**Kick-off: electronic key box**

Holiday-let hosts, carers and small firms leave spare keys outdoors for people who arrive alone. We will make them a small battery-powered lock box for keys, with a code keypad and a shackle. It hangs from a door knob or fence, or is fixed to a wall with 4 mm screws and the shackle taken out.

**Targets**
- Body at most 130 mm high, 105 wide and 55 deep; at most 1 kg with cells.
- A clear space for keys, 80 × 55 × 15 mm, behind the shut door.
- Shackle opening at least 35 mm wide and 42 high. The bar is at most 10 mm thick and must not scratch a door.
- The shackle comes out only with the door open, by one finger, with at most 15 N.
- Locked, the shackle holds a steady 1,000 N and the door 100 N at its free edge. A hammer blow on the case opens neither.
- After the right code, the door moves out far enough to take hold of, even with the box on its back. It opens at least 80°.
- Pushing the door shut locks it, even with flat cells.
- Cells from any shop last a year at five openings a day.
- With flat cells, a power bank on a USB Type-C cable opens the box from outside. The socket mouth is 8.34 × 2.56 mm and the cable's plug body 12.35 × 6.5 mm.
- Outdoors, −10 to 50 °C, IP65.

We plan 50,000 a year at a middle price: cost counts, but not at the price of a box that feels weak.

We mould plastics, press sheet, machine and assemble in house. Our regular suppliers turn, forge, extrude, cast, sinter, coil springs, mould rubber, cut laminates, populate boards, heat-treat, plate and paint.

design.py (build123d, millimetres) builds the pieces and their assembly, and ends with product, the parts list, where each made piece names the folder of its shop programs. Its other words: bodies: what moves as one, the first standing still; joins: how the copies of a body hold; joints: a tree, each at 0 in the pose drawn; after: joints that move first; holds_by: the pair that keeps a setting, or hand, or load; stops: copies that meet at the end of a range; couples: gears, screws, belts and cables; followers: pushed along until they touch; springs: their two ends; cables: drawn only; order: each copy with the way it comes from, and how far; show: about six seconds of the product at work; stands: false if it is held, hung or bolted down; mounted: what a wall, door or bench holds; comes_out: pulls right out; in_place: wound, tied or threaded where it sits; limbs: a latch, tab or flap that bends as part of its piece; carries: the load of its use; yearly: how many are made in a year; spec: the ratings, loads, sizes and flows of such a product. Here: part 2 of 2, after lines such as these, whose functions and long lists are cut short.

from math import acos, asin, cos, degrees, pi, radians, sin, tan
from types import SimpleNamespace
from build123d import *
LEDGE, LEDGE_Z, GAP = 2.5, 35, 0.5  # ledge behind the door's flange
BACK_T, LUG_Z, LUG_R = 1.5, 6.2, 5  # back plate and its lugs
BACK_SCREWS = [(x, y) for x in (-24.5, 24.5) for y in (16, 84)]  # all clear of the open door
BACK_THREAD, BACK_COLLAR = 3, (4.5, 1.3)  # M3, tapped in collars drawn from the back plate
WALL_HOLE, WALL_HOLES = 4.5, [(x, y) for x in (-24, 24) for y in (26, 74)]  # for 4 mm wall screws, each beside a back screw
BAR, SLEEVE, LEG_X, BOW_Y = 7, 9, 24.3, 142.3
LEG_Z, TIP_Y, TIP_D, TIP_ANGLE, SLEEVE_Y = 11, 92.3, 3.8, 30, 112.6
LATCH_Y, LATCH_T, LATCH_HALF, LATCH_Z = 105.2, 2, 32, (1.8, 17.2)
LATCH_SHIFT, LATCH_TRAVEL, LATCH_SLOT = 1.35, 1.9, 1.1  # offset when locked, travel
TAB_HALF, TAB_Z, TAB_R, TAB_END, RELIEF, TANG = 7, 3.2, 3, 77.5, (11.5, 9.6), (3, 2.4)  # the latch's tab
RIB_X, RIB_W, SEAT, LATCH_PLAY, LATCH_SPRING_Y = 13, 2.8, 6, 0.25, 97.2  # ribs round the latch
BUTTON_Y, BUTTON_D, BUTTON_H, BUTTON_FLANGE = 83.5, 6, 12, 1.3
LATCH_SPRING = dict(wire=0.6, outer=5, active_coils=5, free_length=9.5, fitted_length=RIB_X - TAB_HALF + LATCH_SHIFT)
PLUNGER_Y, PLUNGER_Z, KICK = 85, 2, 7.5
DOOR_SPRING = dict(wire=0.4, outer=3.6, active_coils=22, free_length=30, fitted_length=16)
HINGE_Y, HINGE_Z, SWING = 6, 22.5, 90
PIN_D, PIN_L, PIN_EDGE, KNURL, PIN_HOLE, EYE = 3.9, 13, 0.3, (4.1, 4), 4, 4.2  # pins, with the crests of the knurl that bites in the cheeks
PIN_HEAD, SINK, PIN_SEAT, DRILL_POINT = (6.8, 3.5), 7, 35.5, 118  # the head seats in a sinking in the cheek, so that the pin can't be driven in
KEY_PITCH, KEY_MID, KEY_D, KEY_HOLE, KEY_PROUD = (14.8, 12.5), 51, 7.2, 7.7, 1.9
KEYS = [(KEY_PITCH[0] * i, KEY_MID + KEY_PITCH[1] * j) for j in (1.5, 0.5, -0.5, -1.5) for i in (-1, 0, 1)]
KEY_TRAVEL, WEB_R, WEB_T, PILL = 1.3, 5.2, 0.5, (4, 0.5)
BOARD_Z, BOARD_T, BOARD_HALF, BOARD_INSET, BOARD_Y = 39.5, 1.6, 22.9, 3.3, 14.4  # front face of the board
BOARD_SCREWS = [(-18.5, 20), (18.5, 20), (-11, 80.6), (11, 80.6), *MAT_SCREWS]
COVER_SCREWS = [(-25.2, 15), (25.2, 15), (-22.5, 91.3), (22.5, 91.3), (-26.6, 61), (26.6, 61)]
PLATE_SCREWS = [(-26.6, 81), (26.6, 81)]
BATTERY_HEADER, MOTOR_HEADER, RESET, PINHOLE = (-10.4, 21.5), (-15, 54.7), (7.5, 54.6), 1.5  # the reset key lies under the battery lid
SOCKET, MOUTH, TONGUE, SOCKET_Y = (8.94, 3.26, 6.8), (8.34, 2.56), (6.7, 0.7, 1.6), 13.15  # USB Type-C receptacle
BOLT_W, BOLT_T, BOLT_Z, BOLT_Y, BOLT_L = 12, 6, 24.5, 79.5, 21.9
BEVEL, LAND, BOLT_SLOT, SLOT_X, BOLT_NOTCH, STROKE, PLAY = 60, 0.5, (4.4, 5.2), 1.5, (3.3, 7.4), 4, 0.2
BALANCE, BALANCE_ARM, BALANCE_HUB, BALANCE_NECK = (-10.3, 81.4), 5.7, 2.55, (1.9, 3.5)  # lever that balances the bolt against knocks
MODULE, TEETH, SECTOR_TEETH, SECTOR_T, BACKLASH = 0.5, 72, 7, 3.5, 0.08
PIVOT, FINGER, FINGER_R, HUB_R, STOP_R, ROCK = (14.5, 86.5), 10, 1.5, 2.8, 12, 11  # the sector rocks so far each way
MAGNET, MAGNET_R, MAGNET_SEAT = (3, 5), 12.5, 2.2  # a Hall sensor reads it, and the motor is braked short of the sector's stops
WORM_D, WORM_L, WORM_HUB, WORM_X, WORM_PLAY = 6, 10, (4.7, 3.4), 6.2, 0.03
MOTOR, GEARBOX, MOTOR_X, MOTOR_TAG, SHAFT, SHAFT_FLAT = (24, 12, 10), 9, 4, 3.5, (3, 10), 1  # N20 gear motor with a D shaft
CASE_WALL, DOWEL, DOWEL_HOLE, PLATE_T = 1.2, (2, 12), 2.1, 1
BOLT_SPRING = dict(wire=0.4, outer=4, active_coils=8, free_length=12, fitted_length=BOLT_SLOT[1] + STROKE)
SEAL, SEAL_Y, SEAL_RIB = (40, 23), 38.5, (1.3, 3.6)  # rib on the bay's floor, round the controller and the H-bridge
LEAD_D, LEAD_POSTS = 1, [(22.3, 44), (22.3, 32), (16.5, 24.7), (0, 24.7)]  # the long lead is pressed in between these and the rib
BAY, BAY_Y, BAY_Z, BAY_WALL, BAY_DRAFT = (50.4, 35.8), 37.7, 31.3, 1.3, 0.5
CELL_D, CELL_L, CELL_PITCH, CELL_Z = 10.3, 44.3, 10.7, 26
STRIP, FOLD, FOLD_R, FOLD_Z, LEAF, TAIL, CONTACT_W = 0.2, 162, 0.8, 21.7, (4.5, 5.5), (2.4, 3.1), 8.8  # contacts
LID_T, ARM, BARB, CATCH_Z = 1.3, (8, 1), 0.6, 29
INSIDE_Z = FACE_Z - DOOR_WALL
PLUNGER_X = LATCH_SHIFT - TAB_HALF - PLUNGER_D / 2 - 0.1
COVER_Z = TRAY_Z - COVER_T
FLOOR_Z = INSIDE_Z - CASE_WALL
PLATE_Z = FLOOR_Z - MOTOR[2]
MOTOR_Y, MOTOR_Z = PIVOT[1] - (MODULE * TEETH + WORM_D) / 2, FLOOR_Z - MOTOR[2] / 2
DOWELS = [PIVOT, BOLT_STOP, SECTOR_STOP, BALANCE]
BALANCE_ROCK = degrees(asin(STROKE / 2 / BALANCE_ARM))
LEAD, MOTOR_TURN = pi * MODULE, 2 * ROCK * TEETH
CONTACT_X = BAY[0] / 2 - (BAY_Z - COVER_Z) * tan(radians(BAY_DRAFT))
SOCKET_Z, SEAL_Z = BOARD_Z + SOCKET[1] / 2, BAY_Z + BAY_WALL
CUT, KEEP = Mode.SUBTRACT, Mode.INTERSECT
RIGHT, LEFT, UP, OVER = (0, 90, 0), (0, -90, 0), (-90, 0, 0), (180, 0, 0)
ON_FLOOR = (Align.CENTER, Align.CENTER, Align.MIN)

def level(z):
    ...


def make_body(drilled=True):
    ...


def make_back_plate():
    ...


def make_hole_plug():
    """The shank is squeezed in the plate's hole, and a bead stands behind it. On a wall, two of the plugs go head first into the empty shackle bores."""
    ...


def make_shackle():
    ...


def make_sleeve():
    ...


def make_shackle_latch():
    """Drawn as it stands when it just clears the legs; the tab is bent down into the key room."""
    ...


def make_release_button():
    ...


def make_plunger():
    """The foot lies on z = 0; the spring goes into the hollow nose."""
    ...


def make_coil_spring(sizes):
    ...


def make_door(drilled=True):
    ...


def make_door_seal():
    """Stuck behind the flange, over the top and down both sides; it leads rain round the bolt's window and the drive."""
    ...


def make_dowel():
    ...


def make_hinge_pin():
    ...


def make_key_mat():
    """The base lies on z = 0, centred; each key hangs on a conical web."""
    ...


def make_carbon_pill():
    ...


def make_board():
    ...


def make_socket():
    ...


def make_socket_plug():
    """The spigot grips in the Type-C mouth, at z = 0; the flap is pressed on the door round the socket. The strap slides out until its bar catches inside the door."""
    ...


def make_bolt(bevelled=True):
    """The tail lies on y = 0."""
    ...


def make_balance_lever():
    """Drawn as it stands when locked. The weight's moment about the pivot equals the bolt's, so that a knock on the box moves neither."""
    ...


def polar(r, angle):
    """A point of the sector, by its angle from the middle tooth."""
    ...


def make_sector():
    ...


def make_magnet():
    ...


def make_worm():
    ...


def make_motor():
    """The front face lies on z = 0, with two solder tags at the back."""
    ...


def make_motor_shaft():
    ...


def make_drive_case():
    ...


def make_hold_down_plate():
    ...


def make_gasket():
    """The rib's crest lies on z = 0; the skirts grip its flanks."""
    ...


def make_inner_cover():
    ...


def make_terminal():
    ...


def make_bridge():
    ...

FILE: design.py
def make_battery_lid():
    """The outer face lies on z = 0, centred. The lower arm hooks in; the upper one lets go at 45 degrees when it is prised."""
    edge, catch = BAY[1] / 2 - 0.25, CATCH_Z - COVER_Z
    tip = edge + 0.1 + BARB
    with BuildPart() as lid:
        with BuildSketch():
            RectangleRounded(BAY[0] - 0.3, 2 * edge, 0.6)
            with Locations((-8.5, edge), (8.5, edge)):  # for a fingernail
                RectangleRounded(5, 3, 1, mode=CUT)
        extrude(amount=LID_T)
        with BuildSketch(Plane.YZ):
            for side, root, rise in ((1, 0, BARB), (-1, PLAY, PLAY)):
                arm = [(edge - ARM[1] - 0.2, LID_T), (edge, LID_T), (edge + 0.1, catch + root), (tip, catch + rise), (tip, catch + BARB + 0.3),
                       (edge, catch + 2.2), (edge - ARM[1] + 0.1, catch + 2.2)]
                Polygon(*[(side * y, z) for y, z in arm[::side]], align=None)
        extrude(amount=ARM[0] / 2, both=True)
    return lid.part


def make_cell():
    with BuildPart() as cell:
        Cylinder(CELL_D / 2, CELL_L - 1.2, align=ON_FLOOR)
        chamfer(cell.edges().filter_by(GeomType.CIRCLE), 0.4)
        Cylinder(3.7 / 2, CELL_L, align=ON_FLOOR)
    return cell.part

def make_screw(d, length, head_d, head_h, point):
    """A cross-recessed pan head screw; the head bears on z = 0."""
    with BuildPart() as screw:
        Cylinder(head_d / 2, head_h, align=ON_FLOOR)
        fillet(screw.edges().sort_by(Axis.Z)[-1], head_h / 2)
        with BuildSketch():
            Circle(d / 2)
        extrude(amount=point - length)
        extrude(screw.faces().sort_by(Axis.Z)[0], point, taper=24)
        with BuildSketch(level(head_h)):
            Rectangle(d, d / 4)
            Rectangle(d / 4, d)
        extrude(amount=-head_h / 2, mode=CUT)
    return screw.part


def stood(x, y, z):
    """A point or direction of the box as it stands."""
    return [x, -z, y]


def place(x=0, y=0, z=0, turn=(0, 0, 0)):
    return Rot(90, 0, 0) * Location((x, y, z), turn)


if __name__ == "__main__":
    plug, pin, pill, cell = make_hole_plug(), make_hinge_pin(), make_carbon_pill(), make_cell()
    terminal, bridge, dowel = make_terminal(), make_bridge(), make_dowel()
    back_screw, screw, cover_screw = make_screw(BACK_THREAD, 6, 5.6, 2.4, 0.4), make_screw(2, 5, 4, 1.6, 0.6), make_screw(2, 6, 4, 1.6, 0.6)
    assembly = Compound(children=[
        place() * make_body(),  # Body-1
        place() * make_back_plate(),  # Back plate-1
        *[place(x, y, LUG_Z) * back_screw for x, y in BACK_SCREWS],  # Back screw
        *[place(x, y) * plug for x, y in WALL_HOLES],  # Hole plug
        place(0, BOW_Y, LEG_Z) * make_shackle(),  # Shackle-1
        place(0, BOW_Y, LEG_Z) * make_sleeve(),  # Sleeve-1
        place(LATCH_SHIFT) * make_shackle_latch(),  # Shackle latch-1
        place(LATCH_SHIFT, BUTTON_Y, TAB_Z - BUTTON_FLANGE) * make_release_button(),  # Release button-1
        place(-RIB_X, LATCH_SPRING_Y, TAB_Z + LATCH_T / 2, RIGHT) * make_coil_spring(LATCH_SPRING),  # Latch spring-1
        place(PLUNGER_X, PLUNGER_Y, PLUNGER_Z) * make_plunger(),  # Plunger-1
        place(PLUNGER_X, PLUNGER_Y, BACK_T) * make_coil_spring(DOOR_SPRING),  # Door spring-1
        place() * make_door(),  # Door-1
        place(z=LEDGE_Z) * make_door_seal(),  # Door seal-1
        *[place(side * (PIN_SEAT - PIN_L), HINGE_Y, HINGE_Z, (0, side * 90, 0)) * pin for side in (-1, 1)],  # Hinge pin
        place(0, KEY_MID, BOARD_Z) * make_key_mat(),  # Key mat-1
        *[place(x, y, BOARD_Z + KEY_TRAVEL) * pill for x, y in KEYS],  # Carbon pill
        place(z=BOARD_Z - BOARD_T) * make_board(),  # Circuit board-1
        *[place(x, y, BOARD_Z - BOARD_T, OVER) * screw for x, y in BOARD_SCREWS],  # Board screw
        place(0, SOCKET_Y, SOCKET_Z, UP) * make_socket(),  # Socket-1
        place(0, SOCKET_Y, SOCKET_Z, UP) * make_socket_plug(),  # Socket plug-1
        place() * make_drive_case(),  # Drive case-1
        place(0, BOLT_Y, BOLT_Z) * make_bolt(),  # Bolt-1
        place(SLOT_X, BOLT_Y - STROKE, BOLT_Z + BOLT_T / 2, UP) * make_coil_spring(BOLT_SPRING),  # Bolt spring-1
        place(*BALANCE, BOLT_Z) * make_balance_lever(),  # Balance lever-1
        *[place(x, y, FLOOR_Z - DOWEL[1]) * dowel for x, y in DOWELS],  # Dowel
        place(MOTOR_X, MOTOR_Y, MOTOR_Z, RIGHT) * make_motor(),  # Motor-1
        place(MOTOR_X, MOTOR_Y, MOTOR_Z, RIGHT) * make_motor_shaft(),  # Motor shaft-1
        place(WORM_X, MOTOR_Y, MOTOR_Z, RIGHT) * make_worm(),  # Worm-1
        place(*PIVOT, MOTOR_Z, (0, 0, -ROCK)) * make_sector(),  # Sector-1
        place(*PIVOT, MOTOR_Z) * Pos(*polar(MAGNET_R, -ROCK), SECTOR_T / 2 - MAGNET_SEAT) * make_magnet(),  # Magnet-1
        place(z=PLATE_Z - PLATE_T) * make_hold_down_plate(),  # Hold-down plate-1
        *[place(x, y, PLATE_Z - PLATE_T, OVER) * screw for x, y in PLATE_SCREWS],  # Plate screw
        place(z=SEAL_Z + SEAL_RIB[1]) * make_gasket(),  # Gasket-1
        place() * make_inner_cover(),  # Inner cover-1
        *[place(x, y, COVER_Z, OVER) * cover_screw for x, y in COVER_SCREWS],  # Cover screw
        *[place(0, BAY_Y, 0, (0, 0, a)) * Pos(-CONTACT_X, -CELL_PITCH) * terminal for a in (0, 180)],  # Terminal
        *[place(0, BAY_Y, 0, (0, 0, a)) * Pos(-CONTACT_X, CELL_PITCH / 2) * bridge for a in (0, 180)],  # Bridge
        *[place(0, BAY_Y + i * CELL_PITCH, CELL_Z, LEFT if i else RIGHT) * Pos(0, 0, -CELL_L / 2) * cell for i in (-1, 0, 1)],  # Cell
        place(0, BAY_Y, COVER_Z) * make_battery_lid(),  # Battery lid-1
    ])


def copies(name, count):
    return [f"{name}-{n + 1}" for n in range(count)]

def made(name, material, finish, **more):
    return {name: {"folder": name.lower().replace(" ", "_").replace("-", "_"), "material": material, "finish": finish, **more}}


def put(names, way, travel=30, **more):
    return {"put": [names] if isinstance(names, str) else names, "from": stood(*way), "travel": travel, **more}


def rolling_screw(length):
    return {"bought": f"thread-rolling screw DIN 7500 C M2x{length}", "material": "bolt steel 23MnB4", "finish": "zinc steel", "grams": 0.2,
            "threads": [{"male": True, "d": 2, "pitch": -0.4, "from": [0, 0, 0], "to": [0, 0, -length]}]}


def lead(colour, d, *way):
    """A wire from a solder tag to its plug in a header of the board; the way is given as points with their directions."""
    return {"d": d, "finish": f"{colour} plastic", "through": [["door", stood(*at), stood(*to)] for at, to in way]}


PINS, CONTACTS = copies("Hinge pin", 2), copies("Terminal", 2) + copies("Bridge", 2)
FRONT, BACK, PAINT = (0, 0, 1), (0, 0, -1), "#3b3b41 paint"
KEY_BOX, KEY_ARC = KEY_D / 2 + 0.02, 50
KEY_PRESS = degrees(asin(KEY_TRAVEL / KEY_ARC))
TAG_X, TAG_Z = MOTOR_X - MOTOR[0] - 2, BAY_Z + TAIL[1] - 0.5
PLUG_Z, RUN_Z, RUN = BOARD_Z - BOARD_T - 1.6, SEAL_Z + LEAD_D / 2, (SEAL_RIB[0] + LEAD_D) / 2
RUN_X, RUN_Y = SEAL[0] / 2 + RUN, SEAL_Y - SEAL[1] / 2 - RUN
OPEN = {"motor": MOTOR_TURN, "door": SWING}
MOTOR_NAME = "N20 gear motor 75:1, 4.5 V 0.15 A and 0.017 N m at stall, 150 rpm free"
product = {
    "name": "Electronic key box with shackle",
    "yearly": 50000,

    "pieces": {
        **made("Body", "zinc", PAINT),
        **made("Door", "zinc", PAINT),
        **made("Back plate", "steel DC01", PAINT),
        **made("Hole plug", "rubber EPDM", "black rubber"),
        **made("Shackle", "alloy steel 42CrMo4", "zinc steel"),
        **made("Sleeve", "PVC", "#0b0b0d plastic", flexible=True),
        **made("Shackle latch", "steel C45", "zinc steel"),
        **made("Release button", "acetal (POM)", "black plastic"),
        **made("Latch spring", "stainless steel 304", "stainless steel"),
        **made("Hinge pin", "stainless steel 304", "stainless steel"),
        **made("Plunger", "acetal (POM)", "black plastic"),
        **made("Door spring", "stainless steel 304", "stainless steel"),
        **made("Key mat", "silicone", "#1d1d20 rubber"),
        **made("Circuit board", "FR4", "green plastic"),
        **made("Socket plug", "silicone", "#34343a rubber"),
        **made("Drive case", "ABS", "black plastic"),
        **made("Bolt", "sintered stainless steel", "stainless steel"),
        **made("Bolt spring", "stainless steel 304", "stainless steel"),
        **made("Balance lever", "sintered stainless steel", "stainless steel"),
        **made("Worm", "PA6", "black plastic"),
        **made("Sector", "acetal (POM)", "white plastic"),
        **made("Hold-down plate", "galvanised steel DX51D", "zinc steel"),
        **made("Gasket", "silicone", "grey rubber"),
        **made("Inner cover", "ABS", "black plastic"),
        **made("Terminal", "spring steel", "nickel", flexible=True),
        **made("Bridge", "spring steel", "nickel", flexible=True),
        **made("Battery lid", "ABS", "black plastic"),
        "Carbon pill": {"bought": "conductive carbon pill 4 x 0.5", "material": "silicone", "finish": "black rubber", "grams": 0.01},
        "Socket": {"bought": "USB Type-C receptacle, 6 pins, 5 V", "material": "stainless steel 304", "finish": "nickel", "grams": 0.6},
        "Motor": {"bought": MOTOR_NAME, "material": "steel DC01", "finish": "zinc steel", "grams": 9},
        "Motor shaft": {"bought": MOTOR_NAME, "material": "stainless steel 420", "finish": "steel", "grams": 0.7},
        "Cell": {"bought": "CELL AAA"},
        "Dowel": {"bought": "ISO2338 2x12", "material": "stainless steel 304", "finish": "stainless steel"},
        "Magnet": {"bought": "MAGNET 3x5"},
        "Door seal": {"bought": "self-adhesive soft EPDM foam strip 2 x 3, 20 kPa at 25 %, cut from the roll", "material": "foam", "finish": "black foam", "grams": 0.15},
        "Back screw": {"bought": "ISO7045 M3x6"},  # with a locking patch
        "Board screw": rolling_screw(5),
        "Plate screw": rolling_screw(5),
        "Cover screw": rolling_screw(6),
    },
    "bodies": {
        "box": ["Body-1"],
        "door": ["Door-1", "Door seal-1", "Key mat-1", *copies("Carbon pill", 12), "Circuit board-1", *copies("Board screw", 6), "Socket-1", "Socket plug-1", "Drive case-1", "Bolt spring-1",
                 *copies("Dowel", 4), "Motor-1", "Hold-down plate-1", *copies("Plate screw", 2), "Gasket-1", "Inner cover-1", *copies("Cover screw", 6),
                 *CONTACTS, *copies("Cell", 3), "Battery lid-1"],
        "worm": ["Worm-1", "Motor shaft-1"],
        "sector": ["Sector-1", "Magnet-1"],
        "bolt": ["Bolt-1"],
        "balance": ["Balance lever-1"],
        "plunger": ["Plunger-1"],
        "latch": ["Shackle latch-1", "Release button-1"],
        "shackle": ["Shackle-1", "Sleeve-1"],
    },
    "joins": [
        *[[pin, "Body-1", "press"] for pin in PINS],
        *[[plug, "Back plate-1", "press"] for plug in copies("Hole plug", 4)],
        *[["Key mat-1", pill, "overmould"] for pill in copies("Carbon pill", 12)],
        *[[contact, "Inner cover-1", "press"] for contact in CONTACTS],
        ["Sleeve-1", "Shackle-1", "press"],  # slid on warm, it shrinks onto the bar
        ["Magnet-1", "Sector-1", "press"],
        ["Gasket-1", "Inner cover-1", "press"],
        ["Door seal-1", "Door-1", "glue"],
        ["Socket-1", "Circuit board-1", "solder"],
        ["Socket plug-1", "Socket-1", "press"],
        ["Battery lid-1", "Inner cover-1", "snap"],
    ],
    "joints": [
        {"name": "door", "type": "hinge", "on": "box", "moves": "door", "at": stood(0, HINGE_Y, HINGE_Z), "axis": [1, 0, 0], "range": [0, SWING],
         "after": {"motor": MOTOR_TURN}, "holds_by": ["Bolt-1", "Body-1"]},  # only opening needs the motor; shutting pushes the bolt's bevel down
        {"name": "motor", "type": "hinge", "on": "door", "moves": "worm", "at": stood(WORM_X, MOTOR_Y, MOTOR_Z), "axis": [-1, 0, 0], "range": [0, MOTOR_TURN]},
        {"name": "sector", "type": "hinge", "on": "door", "moves": "sector", "at": stood(*PIVOT, MOTOR_Z), "axis": stood(*FRONT), "range": [0, 2 * ROCK]},
        {"name": "bolt", "type": "slide", "on": "door", "moves": "bolt", "at": stood(0, BOLT_Y, BOLT_Z), "axis": [0, 0, -1], "range": [0, STROKE]},
        {"name": "balance", "type": "hinge", "on": "door", "moves": "balance", "at": stood(*BALANCE, BOLT_Z), "axis": stood(*BACK), "range": [0, 2 * BALANCE_ROCK]},
        {"name": "plunger", "type": "slide", "on": "box", "moves": "plunger", "at": stood(PLUNGER_X, PLUNGER_Y, PLUNGER_Z), "axis": stood(*FRONT), "range": [BACK_T - PLUNGER_Z, KICK]},
        {"name": "release", "type": "slide", "on": "box", "moves": "latch", "at": stood(0, LATCH_Y, LEG_Z), "axis": [-1, 0, 0], "range": [0, LATCH_TRAVEL],
         "after": OPEN},  # the shackle comes out, and goes back in, only with the door open
        {"name": "shackle", "type": "slide", "on": "box", "moves": "shackle", "at": stood(0, TIP_Y, LEG_Z), "axis": [0, 0, 1], "range": [0, 30],
         "comes_out": True, "after": {**OPEN, "release": LATCH_TRAVEL}, "holds_by": ["Shackle latch-1", "Shackle-1"]},
    ],
    "stops": [
        {"joint": "door", "at": SWING, "between": ["Door-1", "Body-1"]},
        {"joint": "sector", "at": 0, "between": ["Sector-1", "Drive case-1"]},
        {"joint": "sector", "at": 2 * ROCK, "between": ["Sector-1", "Dowel-3"]},
        {"joint": "bolt", "at": 0, "between": ["Bolt-1", "Dowel-2"]},
        {"joint": "bolt", "at": STROKE, "between": ["Bolt-1", "Drive case-1"]},
        {"joint": "plunger", "at": BACK_T - PLUNGER_Z, "between": ["Plunger-1", "Back plate-1"]},
        {"joint": "plunger", "at": KICK, "between": ["Plunger-1", "Body-1"]},
        *[{"joint": "release", "at": at, "between": ["Shackle latch-1", "Body-1"]} for at in (0, LATCH_TRAVEL)],
    ],
    "couples": [{"follows": "sector", "drive": "motor", "ratio": 1 / TEETH, "between": ["Sector-1", "Worm-1"]},
                {"follows": "balance", "drive": "bolt", "ratio": 2 * BALANCE_ROCK / STROKE, "between": ["Balance lever-1", "Bolt-1"]}],
    "limbs": [{"name": f"key {n + 1}", "of": "Key mat-1", "box": [[x - KEY_BOX, y - KEY_MID - KEY_BOX, 0], [x + KEY_BOX, y - KEY_MID + KEY_BOX, 8]],
               "at": stood(x, y + KEY_ARC, BOARD_Z + KEY_TRAVEL), "axis": [1, 0, 0], "range": [0, KEY_PRESS], "with": [f"Carbon pill-{n + 1}"]} for n, (x, y) in enumerate(KEYS)],
    "followers": [
        {"joint": "bolt", "between": ["Bolt-1", "Sector-1"], "toward": -1},
        {"joint": "plunger", "between": ["Plunger-1", "Inner cover-1"], "toward": 1},
    ],
    "springs": [
        {"copy": "Bolt spring-1", "from": ["door", stood(SLOT_X, BOLT_Y - STROKE, BOLT_Z + BOLT_T / 2)], "to": ["bolt", stood(SLOT_X, BOLT_Y + BOLT_SLOT[1], BOLT_Z + BOLT_T / 2)]},
        {"copy": "Latch spring-1", "from": ["box", stood(-RIB_X, LATCH_SPRING_Y, TAB_Z + LATCH_T / 2)], "to": ["latch", stood(LATCH_SHIFT - TAB_HALF, LATCH_SPRING_Y, TAB_Z + LATCH_T / 2)]},
        {"copy": "Door spring-1", "from": ["box", stood(PLUNGER_X, PLUNGER_Y, BACK_T)], "to": ["plunger", stood(PLUNGER_X, PLUNGER_Y, BACK_T + DOOR_SPRING["fitted_length"])]},
    ],
    "cables": [  # two pairs, each with a plug; the battery's pair has 25 mm to spare, which lies below the bay
        lead("red", LEAD_D, ((-CONTACT_X, BAY_Y - CELL_PITCH, TAG_Z), (1, -1, 0)), ((-20, 22.5, TAG_Z), (1, -1, 0)), ((-13, 15.5, PLUG_Z - 1), (1, 0, 0)),
             ((BATTERY_HEADER[0] - 0.6, BATTERY_HEADER[1], PLUG_Z), (0, 1, 0))),
        lead("black", LEAD_D, ((CONTACT_X, BAY_Y + CELL_PITCH, TAG_Z), (-1, -1, 0)), ((RUN_X, 45, RUN_Z), (0, -1, 0)), ((RUN_X, 30, RUN_Z), (0, -1, 0)),
             ((17, RUN_Y, RUN_Z), (-1, 0, 0)), ((-1, RUN_Y, RUN_Z), (-1, 0, 0)), ((-5.5, 21, TAG_Z), (0, -1, 0)), ((-7.8, 15.5, PLUG_Z - 1), (-1, 0, 0)),
             ((BATTERY_HEADER[0] + 0.6, BATTERY_HEADER[1], PLUG_Z), (0, 1, 0))),
        *[lead(colour, 0.8, ((TAG_X, MOTOR_Y + side * MOTOR_TAG, MOTOR_Z), (-1, -1, 1)), ((-23.1, 59.5, INSIDE_Z + side * 0.5), (0, -1, 0)),
               ((MOTOR_HEADER[0] + 2, MOTOR_HEADER[1] + side * 0.5, PLUG_Z + 1.2), (1, 0, 0))) for colour, side in (("red", -1), ("blue", 1))],
    ],
    "order": [
        {"put": ["Body-1"]},
        {"group": "latch", "steps": [{"put": ["Shackle latch-1"]}, put("Release button-1", BACK), put("Latch spring-1", (-1, 0, 0), 10)]},
        put("@latch", BACK),  # greased
        put("Plunger-1", BACK),
        put("Door spring-1", BACK),
        put("Back plate-1", BACK),
        put(copies("Back screw", 4), FRONT, 45),
        put(copies("Hole plug", 4), FRONT, 45),
        {"group": "shackle", "steps": [{"put": ["Shackle-1"]}, {"put": ["Sleeve-1"], "in_place": "threaded"}]},
        put("@shackle", (0, 1, 0), aside={"Plunger-1": stood(0, 0, KICK), **{name: [-LATCH_SHIFT, 0, 0] for name in ("Shackle latch-1", "Release button-1")}}),
        {"group": "mat", "steps": [{"put": ["Key mat-1"]}, put(copies("Carbon pill", 12), BACK)]},  # the pills come moulded in
        {"group": "board", "steps": [{"put": ["Circuit board-1"]}, put("Socket-1", FRONT)]},
        {"group": "motor", "steps": [{"put": ["Motor-1", "Motor shaft-1"]}, put("Worm-1", (1, 0, 0))]},
        {"group": "sector", "steps": [{"put": ["Sector-1"]}, put("Magnet-1", FRONT)]},
        {"group": "cover", "steps": [{"put": ["Inner cover-1"]}, put(CONTACTS, BACK), put("Gasket-1", FRONT)]},
        {"group": "door", "steps": [
            {"put": ["Door-1"]},
            put("@mat", BACK),
            put("@board", BACK),
            put(copies("Board screw", 6), BACK),
            {"put": ["Socket plug-1"], "in_place": "threaded"},  # pushed home; its bar is threaded through the opening earlier, with the flap hanging out
            put("Drive case-1", BACK),
            put("Bolt-1", (0, 1, 0)),  # bolt, dowels and worm are greased
            put(copies("Dowel", 4), BACK),
            put("Balance lever-1", BACK),
            put("Bolt spring-1", BACK),
            put("@motor", BACK),
            put("@sector", BACK),
            put("Hold-down plate-1", BACK),
            put(copies("Plate screw", 2), BACK),
            put("@cover", BACK),
            put(copies("Cover screw", 6), BACK),
            put(copies("Cell", 3), BACK),
            put("Battery lid-1", BACK),
            put("Door seal-1", BACK)]},
        {"put": ["@door"], "path": [stood(0, -STROKE, 0), stood(0, 0, 45)]},
        put(PINS[0], (-1, 0, 0), 40),
        put(PINS[1], (1, 0, 0), 40),
    ],
    "show": [
        *[{"move": {f"key {n}": to}, "seconds": 0.15} for n in (2, 7, 6, 12) for to in (KEY_PRESS, 0)],
        {"move": {"motor": MOTOR_TURN}, "seconds": 0.9},
        {"move": {"door": SWING}, "seconds": 1.2},
        {"move": {"release": LATCH_TRAVEL}, "seconds": 0.4},
        {"move": {"shackle": 30}, "seconds": 0.7},
        {"move": {"shackle": 0}, "seconds": 0.6},
        {"move": {"release": 0}, "seconds": 0.2},
        {"move": {"door": 0}, "seconds": 1},
        {"move": {"motor": 0}, "seconds": 0.9},
    ],
    "stands": False,
    "mounted": ["Back plate-1"],  # screwed to a wall, plugs out; as often it hangs by the shackle
    "carries": [{"on": ["Shackle-1"], "newtons": 1000, "way": [0, 0, 1]}],
    "spec": {"size": [95, 45, 171], "volts": 4.5, "watts": 0.7, "loads": [{"joint": "door", "newtons": 100}],
             "work": [{"drive": "motor", "by": "motor", "out": "bolt", "travel": 3.5, "newtons": 15, "rated": 10}]},  # bolt spring, and friction from seal, plunger and keys; 10 N mm is the stall torque on spent cells
}
